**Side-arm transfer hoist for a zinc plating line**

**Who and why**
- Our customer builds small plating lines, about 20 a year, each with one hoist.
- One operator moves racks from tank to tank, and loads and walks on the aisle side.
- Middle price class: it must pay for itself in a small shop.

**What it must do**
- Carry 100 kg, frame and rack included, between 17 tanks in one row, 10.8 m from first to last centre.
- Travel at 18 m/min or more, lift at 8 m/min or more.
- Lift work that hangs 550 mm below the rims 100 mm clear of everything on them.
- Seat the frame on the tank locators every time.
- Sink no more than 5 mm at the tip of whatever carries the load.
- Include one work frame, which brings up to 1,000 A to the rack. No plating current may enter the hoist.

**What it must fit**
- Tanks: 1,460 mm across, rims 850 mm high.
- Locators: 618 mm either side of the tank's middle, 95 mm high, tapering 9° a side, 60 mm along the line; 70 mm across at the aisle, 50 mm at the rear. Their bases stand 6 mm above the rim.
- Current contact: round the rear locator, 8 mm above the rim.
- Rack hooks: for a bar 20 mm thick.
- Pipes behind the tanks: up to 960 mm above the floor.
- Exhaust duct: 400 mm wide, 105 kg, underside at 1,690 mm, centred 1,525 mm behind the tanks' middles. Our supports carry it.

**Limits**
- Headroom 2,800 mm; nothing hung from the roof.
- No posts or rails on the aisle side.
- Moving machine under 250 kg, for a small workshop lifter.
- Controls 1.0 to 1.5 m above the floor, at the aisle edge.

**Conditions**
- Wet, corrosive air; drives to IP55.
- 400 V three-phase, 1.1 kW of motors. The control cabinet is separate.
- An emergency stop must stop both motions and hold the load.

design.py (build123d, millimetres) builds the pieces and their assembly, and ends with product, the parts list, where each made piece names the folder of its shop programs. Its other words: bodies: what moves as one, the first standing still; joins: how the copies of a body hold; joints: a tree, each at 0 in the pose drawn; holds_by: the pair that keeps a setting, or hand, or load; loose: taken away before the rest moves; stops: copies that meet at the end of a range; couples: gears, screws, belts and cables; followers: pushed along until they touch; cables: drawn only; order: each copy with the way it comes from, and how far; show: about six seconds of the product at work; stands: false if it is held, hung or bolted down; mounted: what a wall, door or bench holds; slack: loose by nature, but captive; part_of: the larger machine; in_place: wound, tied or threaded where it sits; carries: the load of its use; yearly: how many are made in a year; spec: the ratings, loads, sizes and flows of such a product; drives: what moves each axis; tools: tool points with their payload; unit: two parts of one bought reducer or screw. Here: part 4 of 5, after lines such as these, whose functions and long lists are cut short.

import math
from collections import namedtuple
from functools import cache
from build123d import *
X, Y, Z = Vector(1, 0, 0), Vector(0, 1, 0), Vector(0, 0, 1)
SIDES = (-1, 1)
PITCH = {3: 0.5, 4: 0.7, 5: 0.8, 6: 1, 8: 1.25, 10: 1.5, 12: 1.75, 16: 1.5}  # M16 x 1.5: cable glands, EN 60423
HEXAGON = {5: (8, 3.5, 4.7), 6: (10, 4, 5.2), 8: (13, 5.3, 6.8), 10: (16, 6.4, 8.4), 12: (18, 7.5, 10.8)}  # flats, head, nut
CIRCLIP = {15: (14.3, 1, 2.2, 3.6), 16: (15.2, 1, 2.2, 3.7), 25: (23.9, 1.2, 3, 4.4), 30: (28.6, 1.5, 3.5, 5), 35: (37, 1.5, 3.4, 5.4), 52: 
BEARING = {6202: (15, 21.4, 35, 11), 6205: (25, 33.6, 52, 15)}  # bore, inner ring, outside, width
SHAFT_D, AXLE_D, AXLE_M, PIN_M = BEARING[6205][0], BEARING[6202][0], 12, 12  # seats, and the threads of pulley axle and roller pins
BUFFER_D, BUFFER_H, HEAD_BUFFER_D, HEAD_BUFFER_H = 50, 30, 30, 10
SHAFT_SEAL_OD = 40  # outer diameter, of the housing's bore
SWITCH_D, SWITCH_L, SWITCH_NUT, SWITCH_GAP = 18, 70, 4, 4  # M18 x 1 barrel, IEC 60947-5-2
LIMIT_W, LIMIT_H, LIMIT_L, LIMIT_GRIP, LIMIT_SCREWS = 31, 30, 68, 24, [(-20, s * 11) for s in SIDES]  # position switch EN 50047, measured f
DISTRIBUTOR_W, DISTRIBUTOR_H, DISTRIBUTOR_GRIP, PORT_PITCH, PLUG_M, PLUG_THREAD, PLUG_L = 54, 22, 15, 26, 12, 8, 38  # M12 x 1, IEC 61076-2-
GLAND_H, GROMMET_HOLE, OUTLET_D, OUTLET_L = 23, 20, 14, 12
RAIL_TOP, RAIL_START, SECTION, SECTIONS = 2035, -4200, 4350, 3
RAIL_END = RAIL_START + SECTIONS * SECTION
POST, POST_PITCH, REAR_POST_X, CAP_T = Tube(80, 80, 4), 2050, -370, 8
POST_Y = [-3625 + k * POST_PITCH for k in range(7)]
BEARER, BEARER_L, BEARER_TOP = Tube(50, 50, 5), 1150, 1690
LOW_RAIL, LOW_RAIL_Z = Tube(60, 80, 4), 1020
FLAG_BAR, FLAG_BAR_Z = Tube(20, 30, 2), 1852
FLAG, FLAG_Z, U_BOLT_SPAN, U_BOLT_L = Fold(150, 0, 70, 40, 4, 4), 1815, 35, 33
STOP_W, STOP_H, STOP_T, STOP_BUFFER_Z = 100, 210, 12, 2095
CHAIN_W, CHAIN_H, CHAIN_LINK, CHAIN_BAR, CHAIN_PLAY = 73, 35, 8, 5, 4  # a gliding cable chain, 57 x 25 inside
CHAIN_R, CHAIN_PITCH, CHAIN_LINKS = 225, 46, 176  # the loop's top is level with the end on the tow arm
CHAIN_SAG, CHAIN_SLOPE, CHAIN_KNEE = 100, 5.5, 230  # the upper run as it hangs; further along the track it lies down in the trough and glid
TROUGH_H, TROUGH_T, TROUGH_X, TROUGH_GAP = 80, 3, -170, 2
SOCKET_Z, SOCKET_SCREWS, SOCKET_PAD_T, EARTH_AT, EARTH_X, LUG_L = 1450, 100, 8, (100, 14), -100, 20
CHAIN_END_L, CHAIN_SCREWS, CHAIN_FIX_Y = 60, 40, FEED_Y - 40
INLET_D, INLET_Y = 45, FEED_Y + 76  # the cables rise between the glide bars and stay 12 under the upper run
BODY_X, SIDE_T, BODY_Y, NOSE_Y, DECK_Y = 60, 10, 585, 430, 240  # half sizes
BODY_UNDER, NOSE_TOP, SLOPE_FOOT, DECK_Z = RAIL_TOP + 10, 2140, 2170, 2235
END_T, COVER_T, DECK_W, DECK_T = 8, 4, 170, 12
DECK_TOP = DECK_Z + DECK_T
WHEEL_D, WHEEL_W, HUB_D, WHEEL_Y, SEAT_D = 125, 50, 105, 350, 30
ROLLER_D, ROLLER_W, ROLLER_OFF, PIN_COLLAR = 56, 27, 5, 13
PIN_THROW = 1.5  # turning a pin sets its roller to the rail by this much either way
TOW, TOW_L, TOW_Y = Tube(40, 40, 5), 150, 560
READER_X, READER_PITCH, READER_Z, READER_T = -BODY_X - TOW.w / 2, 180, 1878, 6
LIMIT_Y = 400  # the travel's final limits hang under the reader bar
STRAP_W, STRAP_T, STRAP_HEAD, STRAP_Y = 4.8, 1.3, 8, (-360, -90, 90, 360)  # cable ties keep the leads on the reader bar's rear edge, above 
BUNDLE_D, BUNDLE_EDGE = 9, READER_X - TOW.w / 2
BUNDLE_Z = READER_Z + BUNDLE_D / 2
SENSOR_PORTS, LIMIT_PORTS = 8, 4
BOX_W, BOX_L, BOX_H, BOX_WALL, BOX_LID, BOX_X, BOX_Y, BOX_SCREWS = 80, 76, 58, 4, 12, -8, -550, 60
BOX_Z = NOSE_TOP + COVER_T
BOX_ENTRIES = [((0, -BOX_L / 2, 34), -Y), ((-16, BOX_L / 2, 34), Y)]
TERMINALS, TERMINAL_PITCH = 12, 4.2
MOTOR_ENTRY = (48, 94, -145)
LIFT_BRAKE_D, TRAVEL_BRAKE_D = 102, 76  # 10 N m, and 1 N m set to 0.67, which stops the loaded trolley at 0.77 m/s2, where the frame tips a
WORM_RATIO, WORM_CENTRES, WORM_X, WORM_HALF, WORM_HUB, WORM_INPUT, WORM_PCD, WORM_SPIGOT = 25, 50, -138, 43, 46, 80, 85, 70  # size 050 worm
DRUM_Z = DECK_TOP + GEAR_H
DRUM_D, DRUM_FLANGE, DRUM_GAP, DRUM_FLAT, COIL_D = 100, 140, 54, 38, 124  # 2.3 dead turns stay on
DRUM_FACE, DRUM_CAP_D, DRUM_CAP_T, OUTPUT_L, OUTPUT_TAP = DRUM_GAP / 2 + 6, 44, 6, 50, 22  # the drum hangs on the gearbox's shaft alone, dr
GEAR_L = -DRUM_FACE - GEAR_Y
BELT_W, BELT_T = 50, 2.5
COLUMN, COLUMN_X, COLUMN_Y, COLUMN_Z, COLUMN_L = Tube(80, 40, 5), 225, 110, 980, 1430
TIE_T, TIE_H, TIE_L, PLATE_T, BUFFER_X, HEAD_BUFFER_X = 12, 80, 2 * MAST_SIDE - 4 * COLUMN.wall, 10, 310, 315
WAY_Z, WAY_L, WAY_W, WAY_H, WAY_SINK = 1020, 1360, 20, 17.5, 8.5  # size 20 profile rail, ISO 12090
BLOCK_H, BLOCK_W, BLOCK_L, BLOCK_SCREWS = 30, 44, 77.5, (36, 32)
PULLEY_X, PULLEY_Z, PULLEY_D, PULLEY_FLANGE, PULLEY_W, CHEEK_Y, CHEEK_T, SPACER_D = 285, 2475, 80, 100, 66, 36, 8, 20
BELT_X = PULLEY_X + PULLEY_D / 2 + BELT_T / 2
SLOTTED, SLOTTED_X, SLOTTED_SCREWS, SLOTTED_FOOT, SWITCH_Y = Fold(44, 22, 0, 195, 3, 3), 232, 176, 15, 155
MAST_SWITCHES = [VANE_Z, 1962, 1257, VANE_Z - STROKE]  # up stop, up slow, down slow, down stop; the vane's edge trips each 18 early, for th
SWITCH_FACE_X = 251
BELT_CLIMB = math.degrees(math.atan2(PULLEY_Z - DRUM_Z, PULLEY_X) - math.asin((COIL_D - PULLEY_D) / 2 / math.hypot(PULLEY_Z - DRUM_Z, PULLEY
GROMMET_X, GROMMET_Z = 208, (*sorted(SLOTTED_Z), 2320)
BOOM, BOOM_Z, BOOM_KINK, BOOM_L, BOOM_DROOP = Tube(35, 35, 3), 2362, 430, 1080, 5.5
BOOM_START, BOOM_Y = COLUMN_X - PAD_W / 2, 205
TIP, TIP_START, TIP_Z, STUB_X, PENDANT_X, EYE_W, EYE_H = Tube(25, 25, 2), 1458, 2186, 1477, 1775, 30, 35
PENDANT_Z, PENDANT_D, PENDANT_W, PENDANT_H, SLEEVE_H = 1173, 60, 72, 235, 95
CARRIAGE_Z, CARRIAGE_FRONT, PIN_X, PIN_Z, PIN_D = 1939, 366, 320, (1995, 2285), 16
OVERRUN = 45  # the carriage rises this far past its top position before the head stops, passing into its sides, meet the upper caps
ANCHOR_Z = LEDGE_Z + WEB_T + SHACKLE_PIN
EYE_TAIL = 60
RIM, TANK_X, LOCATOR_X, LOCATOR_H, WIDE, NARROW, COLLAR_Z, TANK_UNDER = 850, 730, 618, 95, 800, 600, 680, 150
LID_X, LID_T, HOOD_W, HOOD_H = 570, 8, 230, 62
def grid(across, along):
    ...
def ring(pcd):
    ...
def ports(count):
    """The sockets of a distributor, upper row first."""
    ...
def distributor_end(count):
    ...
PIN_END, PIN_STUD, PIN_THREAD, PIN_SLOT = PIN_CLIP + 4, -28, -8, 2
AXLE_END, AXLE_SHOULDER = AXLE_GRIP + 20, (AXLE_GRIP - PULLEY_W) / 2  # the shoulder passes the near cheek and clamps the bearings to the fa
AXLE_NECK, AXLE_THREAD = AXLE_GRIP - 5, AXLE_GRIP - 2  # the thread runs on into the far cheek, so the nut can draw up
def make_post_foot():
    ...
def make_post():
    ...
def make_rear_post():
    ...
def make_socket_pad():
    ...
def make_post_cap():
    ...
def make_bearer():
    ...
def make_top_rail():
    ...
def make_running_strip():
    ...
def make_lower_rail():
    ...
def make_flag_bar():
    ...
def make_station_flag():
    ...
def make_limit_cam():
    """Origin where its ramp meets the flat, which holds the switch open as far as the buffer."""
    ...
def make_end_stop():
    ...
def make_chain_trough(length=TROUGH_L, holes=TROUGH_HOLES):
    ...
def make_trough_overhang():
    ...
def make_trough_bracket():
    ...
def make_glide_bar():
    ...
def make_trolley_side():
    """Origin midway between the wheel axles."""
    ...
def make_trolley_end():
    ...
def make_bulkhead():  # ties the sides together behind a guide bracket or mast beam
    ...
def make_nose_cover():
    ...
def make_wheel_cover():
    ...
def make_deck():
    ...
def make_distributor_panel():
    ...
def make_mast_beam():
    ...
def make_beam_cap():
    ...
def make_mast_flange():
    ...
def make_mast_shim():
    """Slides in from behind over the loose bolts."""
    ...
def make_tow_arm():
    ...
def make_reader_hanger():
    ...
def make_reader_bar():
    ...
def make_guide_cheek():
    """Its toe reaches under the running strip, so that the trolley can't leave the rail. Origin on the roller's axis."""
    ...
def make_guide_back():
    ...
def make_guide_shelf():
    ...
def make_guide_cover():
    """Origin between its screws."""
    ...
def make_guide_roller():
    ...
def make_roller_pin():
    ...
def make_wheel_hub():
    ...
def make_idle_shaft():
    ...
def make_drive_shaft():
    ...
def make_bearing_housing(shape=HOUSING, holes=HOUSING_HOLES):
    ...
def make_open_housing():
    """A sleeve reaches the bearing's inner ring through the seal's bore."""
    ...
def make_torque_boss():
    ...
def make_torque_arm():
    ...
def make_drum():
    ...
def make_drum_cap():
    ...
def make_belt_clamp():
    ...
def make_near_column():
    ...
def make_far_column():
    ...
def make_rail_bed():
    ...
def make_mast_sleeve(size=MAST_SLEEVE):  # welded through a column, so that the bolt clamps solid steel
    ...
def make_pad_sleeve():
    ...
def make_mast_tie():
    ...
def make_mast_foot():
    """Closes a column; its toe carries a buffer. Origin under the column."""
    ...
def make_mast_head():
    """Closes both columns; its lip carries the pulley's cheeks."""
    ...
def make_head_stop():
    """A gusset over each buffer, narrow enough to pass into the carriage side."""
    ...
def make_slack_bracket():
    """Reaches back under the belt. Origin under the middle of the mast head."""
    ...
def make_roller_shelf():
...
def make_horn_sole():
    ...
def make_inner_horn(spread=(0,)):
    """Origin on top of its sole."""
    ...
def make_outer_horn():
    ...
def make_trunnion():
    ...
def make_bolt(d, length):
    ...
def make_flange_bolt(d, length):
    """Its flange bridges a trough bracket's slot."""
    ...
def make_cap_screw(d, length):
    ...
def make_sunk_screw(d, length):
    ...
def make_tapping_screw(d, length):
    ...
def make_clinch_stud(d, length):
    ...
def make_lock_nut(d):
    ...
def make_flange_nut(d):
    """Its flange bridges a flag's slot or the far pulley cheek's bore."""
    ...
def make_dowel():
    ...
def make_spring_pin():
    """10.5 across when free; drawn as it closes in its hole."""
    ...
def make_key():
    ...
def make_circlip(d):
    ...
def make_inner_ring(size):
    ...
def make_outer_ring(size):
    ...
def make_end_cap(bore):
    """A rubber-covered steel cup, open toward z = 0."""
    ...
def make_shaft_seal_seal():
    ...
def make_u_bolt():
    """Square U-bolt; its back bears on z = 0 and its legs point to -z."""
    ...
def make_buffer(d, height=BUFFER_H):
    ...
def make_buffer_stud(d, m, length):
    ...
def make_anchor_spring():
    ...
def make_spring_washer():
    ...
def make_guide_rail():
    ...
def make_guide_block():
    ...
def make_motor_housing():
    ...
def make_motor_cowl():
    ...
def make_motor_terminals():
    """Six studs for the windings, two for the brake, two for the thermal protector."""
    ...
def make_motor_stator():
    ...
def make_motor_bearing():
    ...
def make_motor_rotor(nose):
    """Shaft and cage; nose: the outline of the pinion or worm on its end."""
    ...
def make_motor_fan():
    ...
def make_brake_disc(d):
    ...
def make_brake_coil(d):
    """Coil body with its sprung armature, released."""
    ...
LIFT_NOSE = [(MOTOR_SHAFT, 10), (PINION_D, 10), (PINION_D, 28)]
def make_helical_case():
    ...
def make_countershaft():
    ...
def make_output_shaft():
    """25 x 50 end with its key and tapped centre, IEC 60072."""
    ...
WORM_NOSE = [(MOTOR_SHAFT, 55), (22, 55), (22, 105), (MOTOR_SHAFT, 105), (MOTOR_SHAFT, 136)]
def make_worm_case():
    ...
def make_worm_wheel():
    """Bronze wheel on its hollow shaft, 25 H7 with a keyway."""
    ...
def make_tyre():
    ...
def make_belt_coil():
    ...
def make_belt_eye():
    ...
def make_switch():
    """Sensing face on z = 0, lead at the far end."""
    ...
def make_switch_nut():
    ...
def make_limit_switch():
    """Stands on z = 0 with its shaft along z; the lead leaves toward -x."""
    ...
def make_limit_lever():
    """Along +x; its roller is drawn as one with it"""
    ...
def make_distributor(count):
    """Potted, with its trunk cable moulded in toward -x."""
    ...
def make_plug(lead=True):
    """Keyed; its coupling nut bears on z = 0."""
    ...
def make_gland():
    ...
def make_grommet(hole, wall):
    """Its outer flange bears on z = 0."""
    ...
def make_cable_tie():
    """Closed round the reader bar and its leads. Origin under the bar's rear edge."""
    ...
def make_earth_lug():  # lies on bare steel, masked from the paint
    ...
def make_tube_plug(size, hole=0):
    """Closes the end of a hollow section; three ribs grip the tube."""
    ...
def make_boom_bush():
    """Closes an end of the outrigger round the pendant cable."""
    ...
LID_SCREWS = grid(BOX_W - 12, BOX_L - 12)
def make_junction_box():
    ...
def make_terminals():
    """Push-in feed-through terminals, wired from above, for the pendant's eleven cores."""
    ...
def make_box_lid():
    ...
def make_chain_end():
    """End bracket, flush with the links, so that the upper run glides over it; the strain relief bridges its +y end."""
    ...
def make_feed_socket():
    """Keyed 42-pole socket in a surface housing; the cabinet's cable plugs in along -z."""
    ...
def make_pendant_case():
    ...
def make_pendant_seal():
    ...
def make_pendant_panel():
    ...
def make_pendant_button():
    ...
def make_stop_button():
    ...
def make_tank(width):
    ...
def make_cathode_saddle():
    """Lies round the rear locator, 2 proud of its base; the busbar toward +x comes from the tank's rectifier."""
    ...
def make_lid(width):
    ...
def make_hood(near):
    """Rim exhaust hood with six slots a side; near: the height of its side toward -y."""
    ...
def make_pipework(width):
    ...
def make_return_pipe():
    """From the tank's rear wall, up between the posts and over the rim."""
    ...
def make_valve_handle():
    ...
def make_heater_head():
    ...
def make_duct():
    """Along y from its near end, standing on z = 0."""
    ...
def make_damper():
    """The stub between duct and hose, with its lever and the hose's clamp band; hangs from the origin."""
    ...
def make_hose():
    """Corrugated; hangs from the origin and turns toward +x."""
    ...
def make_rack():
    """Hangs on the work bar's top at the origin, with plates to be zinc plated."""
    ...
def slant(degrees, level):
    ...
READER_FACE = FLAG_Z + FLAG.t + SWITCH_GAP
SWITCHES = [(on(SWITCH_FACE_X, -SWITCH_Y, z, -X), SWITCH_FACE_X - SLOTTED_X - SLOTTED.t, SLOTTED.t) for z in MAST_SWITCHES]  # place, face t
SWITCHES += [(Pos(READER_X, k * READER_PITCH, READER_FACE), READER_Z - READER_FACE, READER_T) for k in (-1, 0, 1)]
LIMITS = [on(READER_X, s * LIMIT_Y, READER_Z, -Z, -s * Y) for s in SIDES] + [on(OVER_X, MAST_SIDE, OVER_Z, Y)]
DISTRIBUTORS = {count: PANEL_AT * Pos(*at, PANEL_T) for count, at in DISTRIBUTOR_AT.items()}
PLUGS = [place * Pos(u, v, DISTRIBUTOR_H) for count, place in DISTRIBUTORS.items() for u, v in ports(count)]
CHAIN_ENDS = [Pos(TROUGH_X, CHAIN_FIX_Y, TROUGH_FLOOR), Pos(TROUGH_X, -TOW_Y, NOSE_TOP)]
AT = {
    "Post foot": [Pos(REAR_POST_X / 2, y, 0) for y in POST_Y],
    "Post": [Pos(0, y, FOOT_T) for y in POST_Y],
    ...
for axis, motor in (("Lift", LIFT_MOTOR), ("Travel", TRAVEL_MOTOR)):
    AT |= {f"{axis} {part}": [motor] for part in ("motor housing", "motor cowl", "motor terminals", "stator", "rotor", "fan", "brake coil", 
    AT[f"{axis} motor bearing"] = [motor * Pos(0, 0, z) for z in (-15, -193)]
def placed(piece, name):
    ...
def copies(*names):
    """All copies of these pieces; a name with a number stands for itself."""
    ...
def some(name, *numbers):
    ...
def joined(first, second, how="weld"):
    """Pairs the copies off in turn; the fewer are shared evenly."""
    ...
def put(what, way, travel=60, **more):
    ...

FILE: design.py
def put_along(name, travel, way=1):
    """Each copy comes in along its own axis; those that point alike share a step."""
    axes = [tuple(round(way * v, 6) + 0 for v in place.z_axis.direction) for place in AT[name]]
    return [put([copy for copy, own in zip(copies(name), axes) if own == axis], axis, travel) for axis in dict.fromkeys(axes)]


def group(name, first, *steps):
    return {"group": name, "steps": [{"put": copies(*([first] if isinstance(first, str) else first))}, *steps]}


def made(material, finish, *names, **more):
    return {name: {"folder": name.lower().replace(" ", "_"), "material": material, "finish": finish, **more} for name in names}


def bought(name, material, finish, grams=None, **more):
    return {"bought": name, "material": material, "finish": finish, **({"grams": grams} if grams else {}), **more}


def thread(d, start, way, length, male=False, pitch=None):
    return {"male": male, "d": d, "pitch": pitch or PITCH[d], "from": list(start), "to": list(Vector(start) + way * length)}


def run(body, radius, *corners):
    """A cable's way through these corners, each rounded to the radius."""
    p = [Vector(c) for c in corners]
    ways = [(b - a).normalized() for a, b in zip(p, p[1:])]
    points = [(p[0], ways[0])]
    for corner, before, after in zip(p[1:], ways, ways[1:]):
        lead = max(2, radius * math.tan(math.radians(before.get_angle(after)) / 2))
        points += [(corner - before * lead, before), (corner + after * lead, after)]
    points.append((p[-1], ways[-1]))
    return [[body, list(at), list(way)] for k, (at, way) in enumerate(points) if not k or (at - points[k - 1][0]).length > 2]


def cable(d, through, finish="black rubber"):
    return {"d": d, "finish": finish, "through": through}


# ---- Cable ways
LEAD_D, LIMIT_D, TRUNK_D, POWER_D, EARTH_D, EARTH = 3.6, 5, 8, 9.5, 4, "green-yellow plastic"
LANES = (-19.5, -9.5, -1.5, 5.5, 15, 22.5)  # across the chain
ENTRY_Z = BOX_Z + BOX_ENTRIES[0][0][2]


def chain_run(x):
    """From the fixed end along the trough, round the loop, and through the upper run's sag to the tow arm."""
    (fixed, low), (towed, high) = [(end.position.Y - CHAIN_END_L / 2 - 2, end.position.Z + CHAIN_H / 2) for end in CHAIN_ENDS]
    loop_y, knee_z = (fixed + towed + math.pi * CHAIN_R - CHAIN_LINKS * CHAIN_PITCH) / 2, high - CHAIN_KNEE * math.tan(math.radians(CHAIN_SLOPE / 2))
    through = [("track", fixed, low, -Y), ("track", loop_y, low, -Y), ("track", loop_y - CHAIN_R, low + CHAIN_R, Z), ("track", loop_y, low + 2 * CHAIN_R, Y),
               ("track", (loop_y + towed) / 2, high - CHAIN_SAG, Y), ("trolley", towed - CHAIN_KNEE, knee_z, slant(CHAIN_SLOPE, Y)), ("trolley", towed, high, Y)]
    return [[body, [x, y, z], list(way)] for body, y, z, way in through]


def feed_cable(k, *corners, d=POWER_D, finish="dark grey rubber"):
    """From the feed socket, up through the trough's floor, through the chain and on to its end on the trolley."""
    lane, y = LANES[k], INLET_Y + (7 if k % 2 else -3)
    x, inlet, back, across = TROUGH_X + lane, TROUGH_X + 0.55 * lane, REAR_POST_X + 0.55 * lane, SOCKET_Z + 140 - lane
    chain = chain_run(x)
    low, top = chain[0][1][2], chain[-1][1][2]
    feed = run("track", 30, (back, y, SOCKET_Z + 40), (back, y, across), (inlet, y, across), (inlet, y, low), (x, CHAIN_FIX_Y + CHAIN_END_L, low), (x, CHAIN_FIX_Y, low))
    return cable(d, feed + chain + run("trolley", 3.2 * d, (x, CHAIN_END_L / 2 - TOW_Y, top), *[(x, v, top) if u is None else (u, v, w) for u, v, w in corners]), finish)


def to_distributor(count):
    """The last two corners of a trunk cable."""
    return [(DISTRIBUTORS[count] * Pos(-distributor_end(count) - OUTLET_L - far, 0, DISTRIBUTOR_H / 2)).position for far in (25, 0)]


def to_plug(k, x, z):
    """The last corners of a lead: from the height z straight up or down at x, and into its plug."""
    tail = (PLUGS[k] * Pos(0, 0, PLUG_L)).position
    return (x, tail.Y, z), (x, tail.Y, tail.Z), tail


def from_limit(place):
    return [(place * Pos(-LIMIT_L - OUTLET_L - far, 0, LIMIT_H / 2)).position for far in (0, 25)]


def mast_lead(k):
    """Into the near column, up inside it, and over the trolley to the sensor distributor."""
    z, (u, v) = MAST_SWITCHES[k], grid(4, 4)[k]
    enter, leave, side = GROMMET_Z[k < 2] + (3 if k % 2 == 0 else -3), GROMMET_Z[2] + v, SWITCH_FACE_X - SWITCH_L
    up = (COLUMN_X + u, -COLUMN_Y + 4 + v)
    return cable(LEAD_D, run("trolley", 11, (side, -SWITCH_Y, z), (side - 34, -SWITCH_Y, z), (side - 34, -SWITCH_Y, enter), (GROMMET_X, -SWITCH_Y, enter), (GROMMET_X, up[1], enter), (*up, enter + 50), (*up, leave - 42),
                             (GROMMET_X + u, up[1], leave), (GROMMET_X + u, -160 - u, leave), (120, -225 - u, DECK_TOP + 6 + v), (70, -264 - u, DECK_Z + 4 + v), (-110, -264 - u, DECK_Z + 4 + v), *to_plug(k, -148, DECK_Z - 20)))


def reader_lead(k):
    """Along the reader bar and up behind the trolley."""
    y, top = k * READER_PITCH, READER_FACE + SWITCH_L
    arch, x, z = top + 24, BUNDLE_EDGE - LIMIT_D - LEAD_D / 2, BUNDLE_Z + (0.5 - k) * LEAD_D
    tied = [(x, y - 25, arch), (x, y - 65, z), (x, STRAP_Y[1] - 20, z)] if y > STRAP_Y[1] else []
    return cable(LEAD_D, run("trolley", 11, (READER_X, y, top), (READER_X, y, arch), *tied, *to_plug(k + 5, -162, BODY_UNDER)))


def limit_lead(k):
    """From a travel limit along the reader bar and up behind the trolley."""
    start = from_limit(LIMITS[k])
    tied = [(BUNDLE_EDGE - LIMIT_D / 2, y, BUNDLE_Z) for y in (SIDES[k] * LIMIT_Y, STRAP_Y[k] - SIDES[k] * 35)]
    return cable(LIMIT_D, run("trolley", 16, *start, start[1] - 45 * X, *tied, *to_plug(10 - 2 * k, -176 - 14 * k, BODY_UNDER)))


def rear_lead(u, plug, x, *start):
    """From the mast over the deck, beyond the drum, and down the trolley's back."""
    y, z = DRUM_FACE + 16 + u, DECK_TOP + 4
    return cable(LIMIT_D, run("trolley", 16, *start, (125, y, z), (-96 - u, y, z), (-96 - u, -90, z), *to_plug(plug, x, DECK_Z - 5)))

def pendant_cable():
    """From the junction box, through the outrigger, over its tip and down to the pendant."""
    x, end, eye = BOX_X - 16, Vector(BOOM_KINK, BOOM_Y, BOOM_Z) + slant(-BOOM_DROOP, X) * BOOM_L, TIP_Z + EYE_H / 2 + GLAND_H
    through = run("trolley", 30, (x, BOX_Y + 9, ENTRY_Z), (x, -NOSE_Y - 25, ENTRY_Z), (x, -NOSE_Y + 60, ENTRY_Z + 32), (100, -DECK_Y - 20, DECK_TOP + 18), (100, BOOM_Y, DECK_TOP + 18), (130, BOOM_Y, BOOM_Z), (BOOM_KINK, BOOM_Y, BOOM_Z), end)
    arch = [([PENDANT_X - 90, BOOM_Y, end.Z + 32], X), ([PENDANT_X, BOOM_Y, eye], -Z), ([PENDANT_X, BOOM_Y, TIP_Z - EYE_H / 2 - GLAND_H], -Z)]
    return cable(POWER_D, through + [["trolley", at, list(way)] for at, way in arch] + [["pendant", [PENDANT_X, BOOM_Y, PENDANT_Z + PENDANT_H + SLEEVE_H], [0, 0, -1]]])


def belt_cord(y):
    """One warp cord of the lift belt's free run: from the coil over the pulley to the sewn eye."""
    coil, wheel, climb = (COIL_D + BELT_T) / 2, (PULLEY_D + BELT_T) / 2, BELT_CLIMB
    wraps = [(Vector(0, y, DRUM_Z), coil, climb)] + [(Vector(PULLEY_X, y, PULLEY_Z), wheel, a) for a in (climb, (climb - 90) / 2, -90)]
    through = [["trolley", list(centre + slant(a + 90, X) * r), list(slant(a, X))] for centre, r, a in wraps]
    wound = ["drum", list(Vector(0, y, DRUM_Z) + slant(climb + 115, X) * (coil - 2 * BELT_T)), list(slant(climb + 25, X))]
    return cable(BELT_T, [wound] + through + [["carriage", [BELT_X, y, ANCHOR_Z + EYE_TAIL], [0, 0, -1]]], BELT_GREY)


YELLOW, BLUE, MOTOR_GREY, BEIGE, DARK, BELT_GREY = "#e0ae14 paint", "#1c3c94 paint", "#6c7a86 paint", "#c4c4b2 plastic", "#2e3238 plastic", "#8a8490 plastic"
S235, C45, STAINLESS, ACETAL, GALVANISED, ALUMINIUM = "mild steel S235", "steel C45", "stainless steel 304", "acetal (POM)", "galvanised steel DX51D", "aluminium 6063-T6"
LIFT_UNIT = "helical gearbox 49:1, overhung load 5 kN, with brake motor 71, 0.55 kW, 1380 rpm, 400 V 1.6 A, brake 10 N m, thermal protector, IP55"
TRAVEL_UNIT = "worm reducer 050 25:1 with brake motor 71, 0.55 kW, 1380 rpm, 400 V 1.6 A, brake 1 N m set to 0.67 N m, thermal protector, IP55"
WAY_UNIT = f"profile rail 20 with two carriages, {WAY_L} long, corrosion-resistant, 17.8 kN"
PENDANT_UNIT = "pendant station 24 V, six hold-to-run buttons, emergency stop 2 NC, IP65"
BOX_UNIT = f"junction box 80 x 76 x 70 with {TERMINALS} push-in terminals, IP65"
LIMIT_UNIT = "roller-lever limit switch EN 50047, 2 NC positive opening, 24 V, IP67, with lead"
SLACK_UNIT = "roller-lever limit switch EN 50047, 1 NO, return spring 0.1 N m, 24 V, IP67, with lead"
BUFFER_UNIT, END_BUFFER_UNIT = "rubber stop buffer 50 x 30, stud M10 cut to 10", "rubber stop buffer 50 x 30, stud M10 cut to 12"
HEAD_BUFFER_UNIT = "rubber stop buffer 30 x 10, stud M8 cut to 10"
TANK_UNIT, EXHAUST_UNIT = "plating tank with rim hoods and pipework", "exhaust duct with hoses"
MOTOR_FIXED, MOTOR_TURNING = ("motor housing", "motor cowl", "motor terminals", "stator", "motor bearing", "brake coil"), ("rotor", "fan", "brake disc")


def motor_parts(axis, parts):
    return copies(*[f"{axis} {part}" for part in parts])


def motor_pieces(axis, unit, coil, lining):
    return {f"{axis} motor housing": bought(unit, "aluminium", MOTOR_GREY, 2000, threads=[thread(16, MOTOR_ENTRY, -X, 6)]), f"{axis} motor cowl": bought(unit, "mild steel", MOTOR_GREY, 600),
            f"{axis} stator": bought(unit, "electrical steel and copper", "copper", 4000), f"{axis} motor bearing": bought(unit, "bearing steel", "steel", 45),
            f"{axis} rotor": bought(unit, C45, "steel", 2400), f"{axis} fan": bought(unit, "PP", "black plastic", 60),
            f"{axis} motor terminals": bought(unit, "brass", "brass", 90), f"{axis} brake coil": bought(unit, S235, "zinc steel", coil), f"{axis} brake disc": bought(unit, "aluminium", "black", lining)}


def roller_steps(k):
    """Bearing into roller, roller onto pin."""
    up = Z if k <= 4 else -Z
    return [group(f"roller {k}", f"Guide roller-{k}", put(some("Roller inner ring", k) + some("Roller outer ring", k), up, 30), put(f"Roller bore circlip-{k}", up, 20), put(f"Roller pin-{k}", -up, 40), put(f"Roller pin circlip-{k}", up, 20),
                  put(f"Roller cap-{k}", up, 20))]


def guide_steps(k):
    out = X if k > 2 else -X
    return [group(f"guide {k}", f"Guide cheek-{2 * k - 1}", put(f"Guide shelf-{k}", -Z, 20), put(f"Guide back-{k}", Z, 110), put(f"Guide cheek-{2 * k}", Z.cross(out), 20), *roller_steps(k),
                  {"put": [f"@roller {k}"], "path": [[0, 0, 1 - PIN_STUD], list(out * -80)]}, put(f"Roller nut-{k}", -Z, 20),
                  put(f"Guide cover-{k}", out, 20), put(some("Guide cover screw", 2 * k - 1, 2 * k), out, 20)), put(f"@guide {k}", out, 60)]


def wheel_steps(k, shaft, closure):
    """The shaft goes in from the front with its floating bearing on; both bearings are pressed by their inner rings."""
    def bearing(n):
        return some("Shaft inner ring", n) + some("Shaft outer ring", n)

    def bolts(n):
        return some("Housing bolt", *range(4 * n - 3, 4 * n + 1))
    return [group(f"wheel {k}", f"Wheel hub-{k}", put(f"Tyre-{k}", X)), group(f"shaft {k}", shaft, put(f"Key-{k}", Z, 10), put(bearing(k + 2), X, 25)),
            put(f"@wheel {k}", Z, 220), put(f"@shaft {k}", X, 280), put(f"Wheel circlip-{k}", -X, 180),
            group(f"housing {k}", f"Open housing-{k}", put(bearing(k), X, 30), put(f"Housing circlip-{k}", X, 15)),
            put(f"@housing {k}", -X, 170), put(bolts(k), -X, 25), put(f"Shaft circlip-{k}", -X, 140), put(closure, -X, 140), put(f"Bearing housing-{k}", X, 40), put(bolts(k + 2), X, 25)]


def switch_steps(*numbers):
    """Each switch goes through its bracket and takes a nut from either end."""
    names, ways = copies("Proximity switch"), [place.z_axis.direction for place, _, _ in SWITCHES]
    return [step for k in numbers for step in (put(names[k - 1], ways[k - 1], 62), put(f"Switch nut-{2 * k - 1}", -ways[k - 1], 55), put(f"Switch nut-{2 * k}", ways[k - 1], 55))]


def drive(travel, seconds):
    turn = math.degrees(2 * travel / ROLLER_D)
    return {"move": {"travel": travel, **{f"roller {k}": -turn if k in (3, 4) else turn for k in range(1, 7)}}, "seconds": seconds}


def hoist(lift, seconds, **more):
    return {"move": {"lift": lift, "pulley": -math.degrees(2 * lift / (PULLEY_D + BELT_T)), **more}, "seconds": seconds}


def on_posts(name, posts="Post"):
    return [[f"{name}-{int((y - RAIL_START) // SECTION) + 1}", f"{posts}-{k + 1}", "weld"] for k, y in enumerate(POST_Y)]


def butted(name):
    return joined(some(name, 1, 2), some(name, 2, 3))


UNDER_BLOCKS = [screw for screw, place in zip(copies("Rail screw"), AT["Rail screw"]) if any(abs(place.position.Z - z) < BLOCK_L / 2 for z in PIN_Z)]
CARRIAGE_SIDES = copies("Near carriage side", "Far carriage side")
TANKS, COLUMNS, WORK_TANK = copies("Wide tank", "Narrow tank", "Dark tank"), copies("Near column", "Far column"), "Narrow tank-1"
PLANT = copies(*TANKS, "Hood", "Low hood", "Dark hood", "Wide pipework", "Narrow pipework", "Return pipe", "Valve handle", "Heater head", "Cathode saddle")
TRAVEL = [RAIL_START + BUFFER_H + BODY_Y + END_T, RAIL_END - BUFFER_H - BODY_Y - END_T]
LIFT = [COLUMN_Z + BUFFER_H - CARRIAGE_Z, OVERRUN]
FINAL_LIMITS = [("near limit", Z, "Limit cam-1"), ("far limit", -Z, "Limit cam-2"), ("top limit", -Y, "Switch vane-2")]

if __name__ == "__main__":
    assembly = Compound(children=[
        *placed(make_post_foot(), "Post foot"),  # Post foot
        *placed(make_post(), "Post"),  # Post
        *placed(make_rear_post(), "Rear post"),  # Rear post
        *placed(make_socket_pad(), "Socket pad"),  # Socket pad
        *placed(make_post_cap(), "Post cap"),  # Post cap
        *placed(make_bearer(), "Bearer"),  # Bearer
        *placed(make_top_rail(), "Top rail"),  # Top rail
        *placed(make_running_strip(), "Running strip"),  # Running strip
        *placed(make_lower_rail(), "Lower rail"),  # Lower rail
        *placed(make_flag_bar(), "Flag bar"),  # Flag bar
        *placed(make_tube_plug(BEARER), "Bearer plug"),  # Bearer plug
        *placed(make_tube_plug(LOW_RAIL), "Lower rail plug"),  # Lower rail plug
        *placed(make_tube_plug(FLAG_BAR), "Flag bar plug"),  # Flag bar plug
        *placed(make_limit_cam(), "Limit cam"),  # Limit cam
        *placed(make_station_flag(), "Station flag"),  # Station flag
        *placed(make_u_bolt(), "Flag clamp"),  # Flag clamp
        *placed(make_flange_nut(5), "Flag nut"),  # Flag nut
        *placed(make_end_stop(), "End stop"),  # End stop
        *placed(make_buffer(BUFFER_D), "End buffer"),  # End buffer
        *placed(make_buffer_stud(BUFFER_D, 10, STOP_T), "End buffer stud"),  # End buffer stud
        *placed(make_buffer(BUFFER_D), "Buffer"),  # Buffer
        *placed(make_buffer_stud(BUFFER_D, 10, PLATE_T), "Buffer stud"),  # Buffer stud
        *placed(make_buffer(HEAD_BUFFER_D, HEAD_BUFFER_H), "Head buffer"),  # Head buffer
        *placed(make_buffer_stud(HEAD_BUFFER_D, 8, PLATE_T), "Head buffer stud"),  # Head buffer stud
        *placed(make_chain_trough(), "Chain trough"),  # Chain trough
        *placed(make_trough_overhang(), "Trough overhang"),  # Trough overhang
        *placed(make_trough_bracket(), "Trough bracket"),  # Trough bracket
        *placed(make_clinch_stud(5, 15), "Trough stud"),  # Trough stud
        *placed(make_lock_nut(5), "Trough nut"),  # Trough nut
        *placed(make_glide_bar(), "Glide bar"),  # Glide bar
        *placed(make_tapping_screw(4.8, 13), "Glide screw"),  # Glide screw
        *placed(make_flange_bolt(5, 10), "Trough screw"),  # Trough screw
        *placed(make_chain_end(), "Chain end"),  # Chain end
        *placed(make_sunk_screw(5, 16), "Chain screw"),  # Chain screw
        *placed(make_lock_nut(5), "Chain nut"),  # Chain nut
        *placed(make_feed_socket(), "Feed socket"),  # Feed socket
        *placed(make_cap_screw(5, 12), "Socket screw"),  # Socket screw
        *placed(make_grommet(INLET_D, TROUGH_T), "Trough grommet"),  # Trough grommet
        *placed(make_earth_lug(), "Earth lug"),  # Earth lug
        *placed(make_cap_screw(5, 8), "Earth screw"),  # Earth screw
        *placed(make_trolley_side(), "Trolley side"),  # Trolley side
        *placed(make_trolley_end(), "Trolley end"),  # Trolley end
        *placed(make_bulkhead(), "Bulkhead"),  # Bulkhead
        *placed(make_nose_cover(), "Nose cover"),  # Nose cover
        *placed(make_wheel_cover(), "Wheel cover"),  # Wheel cover
        *placed(make_cap_screw(4, 10), "Cover screw"),  # Cover screw
        *placed(make_deck(), "Deck"),  # Deck
        *placed(make_distributor_panel(), "Distributor panel"),  # Distributor panel
        *placed(make_mast_beam(), "Mast beam"),  # Mast beam
        *placed(make_beam_cap(), "Beam cap"),  # Beam cap
        *placed(make_mast_flange(), "Mast flange"),  # Mast flange
        *placed(make_mast_shim(), "Mast shim"),  # Mast shim
        *placed(make_spring_pin(), "Mast dowel"),  # Mast dowel
        *placed(make_tow_arm(), "Tow arm"),  # Tow arm
        *placed(make_tube_plug(TOW), "Tow plug"),  # Tow plug
        *placed(make_reader_hanger(), "Reader hanger"),  # Reader hanger
        *placed(make_reader_bar(), "Reader bar"),  # Reader bar
        *placed(make_torque_boss(), "Torque boss"),  # Torque boss
        *placed(make_guide_cheek(), "Guide cheek"),  # Guide cheek
        *placed(make_guide_back(), "Guide back"),  # Guide back
        *placed(make_guide_shelf(), "Guide shelf"),  # Guide shelf
        *placed(make_bolt(8, 20), "Guide bolt"),  # Guide bolt
        *placed(make_guide_cover(), "Guide cover"),  # Guide cover
        *placed(make_bolt(5, 10), "Guide cover screw"),  # Guide cover screw
        *placed(make_roller_pin(), "Roller pin"),  # Roller pin
        *placed(make_guide_roller(), "Guide roller"),  # Guide roller
        *placed(make_inner_ring(6202), "Roller inner ring"),  # Roller inner ring
        *placed(make_outer_ring(6202), "Roller outer ring"),  # Roller outer ring
        *placed(make_circlip(35), "Roller bore circlip"),  # Roller bore circlip
        *placed(make_circlip(15), "Roller pin circlip"),  # Roller pin circlip
        *placed(make_end_cap(BEARING[6202][2]), "Roller cap"),  # Roller cap
        *placed(make_lock_nut(PIN_M), "Roller nut"),  # Roller nut
        *placed(make_wheel_hub(), "Wheel hub"),  # Wheel hub
        *placed(make_tyre(), "Tyre"),  # Tyre
        *placed(make_idle_shaft(), "Idle shaft"),  # Idle shaft
        *placed(make_drive_shaft(), "Drive shaft"),  # Drive shaft
        *placed(make_key(), "Key"),  # Key
        *placed(make_circlip(SEAT_D), "Wheel circlip"),  # Wheel circlip
        *placed(make_inner_ring(6205), "Shaft inner ring"),  # Shaft inner ring
        *placed(make_outer_ring(6205), "Shaft outer ring"),  # Shaft outer ring
        *placed(make_bearing_housing(), "Bearing housing"),  # Bearing housing
        *placed(make_open_housing(), "Open housing"),  # Open housing
        *placed(make_circlip(52), "Housing circlip"),  # Housing circlip
        *placed(make_circlip(SHAFT_D), "Shaft circlip"),  # Shaft circlip
        *placed(make_end_cap(SHAFT_SEAL_OD), "Housing cap"),  # Housing cap
        *placed(make_shaft_seal_seal(), "Shaft seal"),  # Shaft seal
        *placed(make_bolt(8, 20), "Housing bolt"),  # Housing bolt
        *placed(make_worm_case(), "Worm case"),  # Worm case
        *placed(make_worm_wheel(), "Worm wheel"),  # Worm wheel
        *placed(make_circlip(25), "Reducer circlip"),  # Reducer circlip
        *placed(make_torque_arm(), "Torque arm"),  # Torque arm
        *placed(make_bolt(8, 16), "Torque arm screw"),  # Torque arm screw
        *placed(make_bolt(10, 25), "Torque bolt"),  # Torque bolt
        *placed(make_motor_housing(), "Travel motor housing"),  # Travel motor housing
        *placed(make_motor_cowl(), "Travel motor cowl"),  # Travel motor cowl
        *placed(make_motor_terminals(), "Travel motor terminals"),  # Travel motor terminals
        *placed(make_motor_stator(), "Travel stator"),  # Travel stator
        *placed(make_motor_bearing(), "Travel motor bearing"),  # Travel motor bearing
        *placed(make_motor_rotor(WORM_NOSE), "Travel rotor"),  # Travel rotor
        *placed(make_motor_fan(), "Travel fan"),  # Travel fan
        *placed(make_brake_coil(TRAVEL_BRAKE_D), "Travel brake coil"),  # Travel brake coil
        *placed(make_brake_disc(TRAVEL_BRAKE_D), "Travel brake disc"),  # Travel brake disc
        *placed(make_motor_housing(), "Lift motor housing"),  # Lift motor housing
        *placed(make_motor_cowl(), "Lift motor cowl"),  # Lift motor cowl
        *placed(make_motor_terminals(), "Lift motor terminals"),  # Lift motor terminals
        *placed(make_motor_stator(), "Lift stator"),  # Lift stator
        *placed(make_motor_bearing(), "Lift motor bearing"),  # Lift motor bearing
        *placed(make_motor_rotor(LIFT_NOSE), "Lift rotor"),  # Lift rotor
        *placed(make_motor_fan(), "Lift fan"),  # Lift fan
        *placed(make_brake_coil(LIFT_BRAKE_D), "Lift brake coil"),  # Lift brake coil
        *placed(make_brake_disc(LIFT_BRAKE_D), "Lift brake disc"),  # Lift brake disc
        *placed(make_helical_case(), "Helical case"),  # Helical case
        *placed(make_countershaft(), "Countershaft"),  # Countershaft
        *placed(make_output_shaft(), "Output shaft"),  # Output shaft
        *placed(make_bolt(8, 25), "Gearbox bolt"),  # Gearbox bolt
        *placed(make_drum(), "Drum"),  # Drum
        *placed(make_drum_cap(), "Drum cap"),  # Drum cap
        *placed(make_bolt(10, 40), "Drum bolt"),  # Drum bolt
        *placed(make_belt_clamp(), "Belt clamp"),  # Belt clamp
        *placed(make_sunk_screw(6, 20), "Clamp screw"),  # Clamp screw
        *placed(make_belt_coil(), "Belt coil"),  # Belt coil
        *placed(make_near_column(), "Near column"),  # Near column
        *placed(make_far_column(), "Far column"),  # Far column
        *placed(make_mast_sleeve(), "Mast sleeve"),  # Mast sleeve
        *placed(make_pad_sleeve(), "Pad sleeve"),  # Pad sleeve
        *placed(make_mast_tie(), "Mast tie"),  # Mast tie
        *placed(make_mast_foot(), "Mast foot"),  # Mast foot
        *placed(make_mast_head(), "Mast head"),  # Mast head
        *placed(make_head_stop(), "Head stop"),  # Head stop
        *placed(make_rail_bed(), "Rail bed"),  # Rail bed
        *placed(make_slack_bracket(), "Slack bracket"),  # Slack bracket
        *placed(make_roller_shelf(), "Roller shelf"),  # Roller shelf
        *placed(make_pulley_cheek(), "Pulley cheek"),  # Pulley cheek
        *placed(make_switch_bracket(), "Switch bracket"),  # Switch bracket
        *placed(make_cap_screw(5, 8), "Bracket screw"),  # Bracket screw
        *placed(make_bolt(12, 70), "Mast bolt"),  # Mast bolt
        *placed(make_lock_nut(12), "Mast nut"),  # Mast nut
        *placed(make_pulley(), "Pulley"),  # Pulley
        *placed(make_inner_ring(6202), "Pulley inner ring"),  # Pulley inner ring
        *placed(make_outer_ring(6202), "Pulley outer ring"),  # Pulley outer ring
        *placed(make_short_spacer(), "Short spacer"),  # Short spacer
        *placed(make_long_spacer(), "Long spacer"),  # Long spacer
        *placed(make_pulley_axle(), "Pulley axle"),  # Pulley axle
        *placed(make_flange_nut(AXLE_M), "Pulley nut"),  # Pulley nut
        *placed(make_guide_rail(), "Guide rail"),  # Guide rail
        *placed(make_guide_block(), "Guide block"),  # Guide block
        *placed(make_cap_screw(5, 16), "Rail screw"),  # Rail screw
        *placed(make_outrigger_pad(), "Outrigger pad"),  # Outrigger pad
        *placed(make_outrigger_spacer(), "Outrigger spacer"),  # Outrigger spacer
        *placed(make_outrigger_root(), "Outrigger root"),  # Outrigger root
        *placed(make_outrigger_boom(), "Outrigger boom"),  # Outrigger boom
        *placed(make_outrigger_stub(), "Outrigger stub"),  # Outrigger stub
        *placed(make_outrigger_tip(), "Outrigger tip"),  # Outrigger tip
        *placed(make_cable_eye(), "Cable eye"),  # Cable eye
        *placed(make_bolt(8, 65), "Outrigger bolt"),  # Outrigger bolt
        *placed(make_lock_nut(8), "Outrigger nut"),  # Outrigger nut
        *placed(make_knuckle(), "Knuckle"),  # Knuckle
        *placed(make_cap_screw(5, 45), "Knuckle screw"),  # Knuckle screw
        *placed(make_knuckle_pin(), "Knuckle pin"),  # Knuckle pin
        *placed(make_cap_screw(3, 8), "Pin screw"),  # Pin screw
        *placed(make_circlip(PIN_D), "Pin circlip"),  # Pin circlip
        *placed(make_near_carriage_side(), "Near carriage side"),  # Near carriage side
        *placed(make_far_carriage_side(), "Far carriage side"),  # Far carriage side
        *placed(make_carriage_cap(), "Carriage cap"),  # Carriage cap
        *placed(make_carriage_web(), "Carriage web"),  # Carriage web
        *placed(make_anchor_ledge(), "Anchor ledge"),  # Anchor ledge
        *placed(make_switch_vane(), "Switch vane"),  # Switch vane
        *placed(make_belt_shackle(), "Belt shackle"),  # Belt shackle
        *placed(make_anchor_pin(), "Anchor pin"),  # Anchor pin
        *placed(make_belt_eye(), "Belt eye"),  # Belt eye
        *placed(make_bolt(12, 70), "Anchor bolt"),  # Anchor bolt
        *placed(make_anchor_spring(), "Anchor spring"),  # Anchor spring
        *placed(make_spring_washer(), "Anchor washer"),  # Anchor washer
        *placed(make_lock_nut(12), "Anchor nut"),  # Anchor nut
        *placed(make_dowel(), "Arm dowel"),  # Arm dowel
        *placed(make_bolt(12, 20), "Arm bolt"),  # Arm bolt
        *placed(make_arm_root(), "Arm root"),  # Arm root
        *placed(make_arm_tube(), "Arm tube"),  # Arm tube
        *placed(make_arm_brace(), "Arm brace"),  # Arm brace
        *placed(make_arm_rib(), "Arm rib"),  # Arm rib
        *placed(make_brace_rib(), "Brace rib"),  # Brace rib
        *placed(make_crosshead(), "Crosshead"),  # Crosshead
        *placed(make_crosshead_arch(), "Crosshead arch"),  # Crosshead arch
        *placed(make_bolt(5, 10), "Arch bolt"),  # Arch bolt
        *placed(make_inner_pick_up(), "Inner pick up"),  # Inner pick up
        *placed(make_outer_pick_up(), "Outer pick up"),  # Outer pick up
        *placed(make_pick_up_cap(), "Pick up cap"),  # Pick up cap
        *placed(make_shoe(), "Shoe"),  # Shoe
        *placed(make_shoe_liner(), "Shoe liner"),  # Shoe liner
        *placed(make_sunk_screw(5, 10), "Liner screw"),  # Liner screw
        *placed(make_switch(), "Proximity switch"),  # Proximity switch
        *placed(make_limit_switch(), "Limit switch"),  # Limit switch
        *placed(make_limit_lever(), "Limit lever"),  # Limit lever
        *placed(make_limit_switch(), "Slack belt switch"),  # Slack belt switch
        *placed(make_limit_lever(), "Slack belt lever"),  # Slack belt lever
        *placed(make_cap_screw(4, 30), "Limit screw"),  # Limit screw
        *placed(make_distributor(SENSOR_PORTS), "Sensor distributor"),  # Sensor distributor
        *placed(make_distributor(LIMIT_PORTS), "Limit distributor"),  # Limit distributor
        *placed(make_cap_screw(4, 20), "Distributor screw"),  # Distributor screw
        *placed(make_plug(), "Lead plug"),  # Lead plug
        *placed(make_plug(lead=False), "Bridging plug"),  # Bridging plug
        *placed(make_cable_tie(), "Cable tie"),  # Cable tie
        *placed(make_switch_nut(), "Switch nut"),  # Switch nut
        *placed(make_grommet(GROMMET_HOLE, COLUMN.wall), "Grommet"),  # Grommet
        *placed(make_boom_bush(), "Boom bush"),  # Boom bush
        *placed(make_junction_box(), "Junction box"),  # Junction box
        *placed(make_terminals(), "Terminals"),  # Terminals
        *placed(make_cap_screw(4, 10), "Box screw"),  # Box screw
        *placed(make_box_lid(), "Box lid"),  # Box lid
        *placed(make_cap_screw(4, 20), "Lid screw"),  # Lid screw
        *placed(make_gland(), "Gland"),  # Gland
        *placed(make_pendant_case(), "Pendant case"),  # Pendant case
        *placed(make_pendant_seal(), "Pendant seal"),  # Pendant seal
        *placed(make_pendant_panel(), "Pendant panel"),  # Pendant panel
        *placed(make_pendant_button(), "Pendant button"),  # Pendant button
        *placed(make_stop_button(), "Stop button"),  # Stop button
        *placed(make_work_bar(), "Work bar"),  # Work bar
        *placed(make_bar_seat(), "Bar seat"),  # Bar seat
        *placed(make_contact_seat(), "Contact seat"),  # Contact seat
        *placed(make_horn_sole(), "Horn sole"),  # Horn sole
        *placed(make_sunk_screw(8, 70), "Bar bolt"),  # Bar bolt
        *placed(make_lock_nut(8), "Bar nut"),  # Bar nut
        *placed(make_inner_horn(), "Inner horn"),  # Inner horn
        *placed(make_outer_horn(), "Outer horn"),  # Outer horn
        *placed(make_trunnion(), "Trunnion"),  # Trunnion
        *placed(make_rack(), "Rack"),  # Rack
        *placed(make_tank(WIDE), "Wide tank"),  # Wide tank
        *placed(make_tank(NARROW), "Narrow tank"),  # Narrow tank
        *placed(make_tank(NARROW), "Dark tank"),  # Dark tank
        *placed(make_lid(WIDE), "Wide lid"),  # Wide lid
        *placed(make_lid(NARROW), "Narrow lid"),  # Narrow lid
        *placed(make_lid(NARROW), "Dark lid"),  # Dark lid
        *placed(make_hood(HOOD_H), "Hood"),  # Hood
        *placed(make_hood(28), "Low hood"),  # Low hood
        *placed(make_hood(45), "Dark hood"),  # Dark hood
        *placed(make_pipework(WIDE), "Wide pipework"),  # Wide pipework
        *placed(make_pipework(NARROW), "Narrow pipework"),  # Narrow pipework
        *placed(make_return_pipe(), "Return pipe"),  # Return pipe
        *placed(make_valve_handle(), "Valve handle"),  # Valve handle
        *placed(make_heater_head(), "Heater head"),  # Heater head
        *placed(make_cathode_saddle(), "Cathode saddle"),  # Cathode saddle
        *placed(make_duct(), "Duct"),  # Duct
        *placed(make_damper(), "Damper"),  # Damper
        *placed(make_hose(), "Hose"),  # Hose
    ])

product = {
    "name": "Side-arm transfer hoist for an electroplating line",
    "yearly": 20,
    "part_of": "zinc plating line",
    "pieces": {
        **made(S235, BLUE, "Post foot", "Post", "Rear post", "Socket pad", "Post cap", "Bearer", "Top rail", "Running strip", "Lower rail", "Flag bar", "Station flag", "Limit cam", "End stop"),
        **made(ALUMINIUM, "aluminium", "Chain trough", "Trough overhang"),
        **made(GALVANISED, "zinc steel", "Trough bracket"),
        **made("HDPE", "black plastic", "Glide bar"),
        **made(S235, YELLOW, "Trolley side", "Trolley end", "Bulkhead", "Nose cover", "Wheel cover", "Deck", "Distributor panel", "Mast beam", "Beam cap", "Mast flange", "Tow arm", "Reader hanger", "Reader bar", "Torque boss",
               "Guide cheek", "Guide back", "Guide shelf", "Guide cover", "Bearing housing", "Open housing", "Torque arm",
               "Near column", "Far column", "Mast sleeve", "Pad sleeve", "Mast tie", "Mast foot", "Mast head", "Head stop", "Rail bed", "Slack bracket", "Roller shelf", "Pulley cheek", "Switch bracket",
               "Outrigger pad", "Outrigger spacer", "Outrigger root", "Outrigger boom", "Outrigger stub", "Outrigger tip", "Cable eye",
               "Near carriage side", "Far carriage side", "Carriage cap", "Carriage web", "Anchor ledge", "Switch vane",
               "Arm root", "Arm tube", "Arm brace", "Arm rib", "Brace rib", "Crosshead", "Crosshead arch", "Inner pick up", "Outer pick up", "Pick up cap", "Shoe"),
        **made(S235, "zinc steel", "Wheel hub", "Drum", "Pulley", "Drum cap", "Belt clamp", "Knuckle", "Short spacer", "Long spacer"),
        **made(C45, "zinc steel", "Idle shaft", "Drive shaft"),
        **made(C45, "zinc steel", "Roller pin", threads=[thread(PIN_M, (PIN_THROW, 0, PIN_STUD), Z, PIN_THREAD - PIN_STUD, True)]),
        **made(C45, "zinc steel", "Pulley axle", threads=[thread(AXLE_M, (0, 0, AXLE_THREAD), Z, AXLE_END - AXLE_THREAD, True)]),
        **made(C45, YELLOW, "Knuckle pin"),
        **made(ACETAL, "black plastic", "Guide roller"),
        **made("HDPE", "#e0ae14 plastic", "Shoe liner"),
        **made(STAINLESS, "stainless steel", "Mast shim", "Belt shackle", "Anchor pin", "Bar seat", "Horn sole", "Inner horn", "Outer horn", "Trunnion"),
        **made("copper", "copper", "Work bar", "Contact seat"),

        **{name: {"bought": size} for name, size in {
            "Earth screw": "ISO4762 M5x8", "Cover screw": "ISO4762 M4x10", "Chain screw": "ISO10642 M5x16", "Socket screw": "ISO4762 M5x12", "Guide bolt": "ISO4017 M8x20",
            "Trough stud": "STUD M5x15", "Trough nut": "ISO7040 M5", "Chain nut": "ISO7040 M5", "Glide screw": "TAPPING 4.8x13", "Guide cover screw": "ISO4017 M5x10", "Arch bolt": "ISO4017 M5x10",
            "Bracket screw": "ISO4762 M5x8", "Pin screw": "ISO4762 M3x8", "Limit screw": "ISO4762 M4x30", "Distributor screw": "ISO4762 M4x20",
            "Roller nut": "ISO7040 M12", "Housing bolt": "ISO4017 M8x20", "Torque arm screw": "ISO4017 M8x16", "Torque bolt": "ISO4017 M10x25", "Gearbox bolt": "ISO4017 M8x25", "Drum bolt": "ISO4017 M10x40",
            "Clamp screw": "ISO10642 M6x20", "Mast bolt": "ISO4017 M12x70", "Mast nut": "ISO7040 M12", "Rail screw": "ISO4762 M5x16", "Outrigger bolt": "ISO4017 M8x65",
            "Outrigger nut": "ISO7040 M8", "Knuckle screw": "ISO4762 M5x45", "Anchor bolt": "ISO4017 M12x70", "Anchor nut": "ISO7040 M12", "Arm dowel": "ISO2338 10x20", "Arm bolt": "ISO4017 M12x20",
            "Box screw": "ISO4762 M4x10", "Lid screw": "ISO4762 M4x20"}.items()},
        **{name: bought(f"shaft circlip DIN 471 {d} x {CIRCLIP[d][1]}", "spring steel", "blackened steel", grams) for name, d, grams in (("Roller pin circlip", 15, 0.7), ("Pin circlip", 16, 0.8), ("Reducer circlip", 25, 1.8), ("Shaft circlip", 25, 1.8), ("Wheel circlip", 30, 3.2))},
        "Roller bore circlip": bought("bore circlip DIN 472 35 x 1.5", "spring steel", "blackened steel", 3.3),
        "Housing circlip": bought("bore circlip DIN 472 52 x 2", "spring steel", "blackened steel", 10),
        **{f"{place} {ring} ring": bought(f"sealed ball bearing {size}-2RS", "bearing steel", "steel", grams)
           for place, size, masses in (("Roller", 6202, (14, 31)), ("Pulley", 6202, (14, 31)), ("Shaft", 6205, (42, 88))) for ring, grams in zip(("inner", "outer"), masses)},
        "Mast dowel": bought("slotted spring pin ISO 8752 10 x 20", "spring steel", "blackened steel", 8),
        "Roller cap": bought("sealing cap 35 x 7, NBR", "rubber NBR", "black rubber", 6),
        "Housing cap": bought("sealing cap 40 x 7, NBR", "rubber NBR", "black rubber", 8),
        "Shaft seal": bought("rotary shaft seal 25 x 40 x 7, type AS, nbr", "rubber", "black rubber", 11.8),
        "Liner screw": bought("ISO10642 M5x10", "PVDF", "white plastic"),  # insulating, since a trunnion that lands off centre slides over their heads
        "Bar bolt": bought("ISO10642 M8x70", STAINLESS, "stainless steel"),
        "Bar nut": bought("ISO7040 M8", STAINLESS, "stainless steel"),
        "Key": bought("parallel key DIN6885 A 8 x 7 x 40, steel C45", C45, "bright steel", 17),
        "Flag clamp": bought(f"square U-bolt M5, 30 x {U_BOLT_L}", "steel", BLUE, 15, threads=[thread(5, (s * U_BOLT_SPAN / 2, 0, -18), -Z, U_BOLT_L - 18, True) for s in SIDES]),
        "Trough screw": bought("hex flange bolt M5 x 10, class 8.8, zinc plated, DIN 6921", "steel, class 8.8", "zinc steel", 4.2, threads=[thread(5, (0, 0, -1.6), -Z, 8.4, True)]),
        "Flag nut": bought("flanged nylon-insert lock nut DIN 6926 M5", "steel", "zinc steel", 2.2, threads=[thread(5, (0, 0, 0), Z, HEXAGON[5][2])]),
        "Pulley nut": bought("flanged nylon-insert lock nut DIN 6926 M12", "steel", "zinc steel", 21, threads=[thread(AXLE_M, (0, 0, 0), Z, HEXAGON[AXLE_M][2])]),
        "Buffer": bought(BUFFER_UNIT, "rubber CR", "black rubber", 65),
        "Buffer stud": bought(BUFFER_UNIT, "steel", "zinc steel", 37, threads=[thread(10, (0, 0, 0), -Z, PLATE_T, True)]),
        "Head buffer": bought(HEAD_BUFFER_UNIT, "rubber CR", "black rubber", 7),
        "Head buffer stud": bought(HEAD_BUFFER_UNIT, "steel", "zinc steel", 15, threads=[thread(8, (0, 0, 0), -Z, 10, True)]),
        "End buffer": bought(END_BUFFER_UNIT, "rubber CR", "black rubber", 65),
        "End buffer stud": bought(END_BUFFER_UNIT, "steel", "zinc steel", 38, threads=[thread(10, (0, 0, 0), -Z, STOP_T, True)]),
        "Anchor spring": bought("polyurethane buffer ring 32 x 13.5 x 25, 90 Shore A", "TPU", "red plastic", 20),
        "Anchor washer": bought("large washer ISO7093 M12", "steel", "zinc steel", 22),
        "Tyre": bought("bonded polyurethane tread 125 / 105 x 50, 92 Shore A, 790 kg", "polyurethane", "#8a4a1c plastic", 220),
        "Belt coil": bought("polyester webbing 50 x 2.5, 30 kN, with a sewn eye", "fabric", BELT_GREY, 220),  # coil, free run and eye are one belt
        "Belt eye": bought("polyester webbing 50 x 2.5, 30 kN, its sewn eye", "webbing", BELT_GREY, 20),
        "Guide rail": bought(WAY_UNIT, "bearing steel", "ground steel", 3000),
        "Guide block": bought(WAY_UNIT, "bearing steel", "blackened steel", 300, threads=[thread(5, (u, v, BLOCK_H), -Z, 6) for u, v in grid(*BLOCK_SCREWS)]),
        **motor_pieces("Lift", LIFT_UNIT, 1400, 150),
        "Helical case": bought(LIFT_UNIT, "cast iron", MOTOR_GREY, 6400),
        "Countershaft": bought(LIFT_UNIT, "case-hardening steel 16MnCr5", "steel", 530),
        "Output shaft": bought(LIFT_UNIT, "case-hardening steel 16MnCr5", "steel", 1700, threads=[thread(10, (0, 0, GEAR_L + OUTPUT_L), -Z, OUTPUT_TAP)]),
        **motor_pieces("Travel", TRAVEL_UNIT, 750, 70),
        "Worm case": bought(TRAVEL_UNIT, "aluminium", MOTOR_GREY, 2400, threads=[thread(8, (u, v, WORM_HALF), -Z, 12) for u, v in ring(WORM_PCD)]),
        "Worm wheel": bought(TRAVEL_UNIT, "phosphor bronze", "bronze", 1300),
        "Proximity switch": bought("inductive proximity sensor M18, 8 mm, PNP, 24 V, IP67", "PBT", "#f0601c plastic", 45, threads=[thread(SWITCH_D, (0, 0, 1), Z, SWITCH_L - 3, True, 1)]),
        "Limit switch": bought(LIMIT_UNIT, "PA6-GF30", "black plastic", 70),
        "Limit lever": bought(LIMIT_UNIT, "zinc", "zinc steel", 25),
        "Slack belt switch": bought(SLACK_UNIT, "PA6-GF30", "black plastic", 70),
        "Slack belt lever": bought(SLACK_UNIT, "zinc", "zinc steel", 25),
        **{name: bought(kind, "PBT", "black plastic", grams, threads=[thread(PLUG_M, (u, v, DISTRIBUTOR_H), -Z, PLUG_THREAD + 2, pitch=1) for u, v in ports(count)]) for name, kind, count, grams in (
            ("Sensor distributor", "passive distributor, 8 sockets M12, 24 V, IP67, with trunk cable", SENSOR_PORTS, 210), ("Limit distributor", "two-channel series distributor, 4 sockets M12, 24 V, IP67, with trunk cable", LIMIT_PORTS, 130))},
        **{name: bought(kind, "PA6", "black plastic", grams, threads=[thread(PLUG_M, (0, 0, 0), -Z, PLUG_THREAD, True, 1)]) for name, kind, grams in (
            ("Lead plug", "cable plug M12, 4 poles, A-coded, IP67", 12), ("Bridging plug", "bridging plug M12, 4 poles, IP67", 7))},
        "Switch nut": bought("sensor nut M18 x 1", "PBT", "#f0601c plastic", 2, threads=[thread(SWITCH_D, (0, 0, 0), Z, SWITCH_NUT, pitch=1)]),
        "Gland": bought("screw-in polyamide cable gland M16 x 1.5 for tapped walls, IP68", "PA6", "black plastic", 7, threads=[thread(16, (0, 0, 0), -Z, 8, True)]),
        "Grommet": bought("push-in rubber grommet for tubes, 20 x 14, 5 mm wall", "rubber", "black rubber", 2.3, flexible=True),
        "Trough grommet": bought("push-in rubber grommet, 45 x 39, 3 mm wall", "rubber", "black rubber", 5, flexible=True),
        "Cable tie": bought("cable tie 4.8 x 200, nylon, 220 N", "PA66", "black plastic", 1.3, flexible=True),
        "Earth lug": bought("ring terminal M5 for 4 mm2, toothed", "copper", "zinc steel", 2.5),
        "Boom bush": bought("ribbed square tube insert 35 x 35 with cable bush", "LDPE", "#e0ae14 plastic", 11),
        **{name: bought(f"ribbed tube insert {size.w} x {size.h}", "LDPE", "black plastic", grams) for name, size, grams in (("Bearer plug", BEARER, 13), ("Lower rail plug", LOW_RAIL, 22), ("Flag bar plug", FLAG_BAR, 4), ("Tow plug", TOW, 9))},
        "Junction box": bought(BOX_UNIT, "PC V0", "white plastic", 110, threads=[thread(16, at, -way, BOX_WALL) for at, way in BOX_ENTRIES] + [thread(4, (u, v, BOX_H), -Z, 12) for u, v in LID_SCREWS]),
        "Terminals": bought(BOX_UNIT, "PA6 V0", "grey plastic", 90),
        "Box lid": bought("junction box lid 80 x 76 with gasket", "PC V0", "white plastic", 35),
        "Chain end": bought("cable chain end bracket with strain relief, 57 x 25", "PA6-GF30", "black plastic", 70),
        "Feed socket": bought("heavy-duty connector socket, 42 poles + earth, 10 A 400 V, surface housing", "aluminium", "grey paint", 380),
        "Pendant case": bought(PENDANT_UNIT, "PP", "#d8cc20 plastic", 600),
        "Pendant seal": bought(PENDANT_UNIT, "PP", "black plastic", 60),
        "Pendant panel": bought(PENDANT_UNIT, "PP", "black plastic", 11),
        "Pendant button": bought(PENDANT_UNIT, "PP", "black plastic", 12),
        "Stop button": bought(PENDANT_UNIT, "PA6", "red plastic", 35),
        **{name: bought(TANK_UNIT, "PP", finish, prop=True) for finish, names in ((BEIGE, ("Wide tank", "Narrow tank", "Hood", "Low hood")), (DARK, ("Dark tank", "Dark hood", "Return pipe")),
           ("#a8a89c plastic", ("Wide pipework", "Narrow pipework")), ("#2860b8 plastic", ("Valve handle",)), ("red plastic", ("Heater head",))) for name in names},
        "Wide lid": bought("tank lid 1140 x 500", "PP", BEIGE, prop=True),
        "Narrow lid": bought("tank lid 1140 x 300", "PP", BEIGE, prop=True),
        "Dark lid": bought("tank lid 1140 x 300, dark", "PP", "#4a525c plastic", prop=True),
        "Duct": bought(EXHAUST_UNIT, "PP", "#a8a89c plastic", 105000, prop=True),
        "Damper": bought(EXHAUST_UNIT, "PP", DARK, 600, prop=True),
        "Cathode saddle": bought(TANK_UNIT, "copper", "copper", prop=True),
        "Hose": bought(EXHAUST_UNIT, "PVC", "#6c6e72 plastic", 1500, prop=True),
        "Rack": bought("plating rack with work", "steel", "zinc steel", 13000, prop=True),
    },
    "bodies": {
        "track": copies("Post foot"),
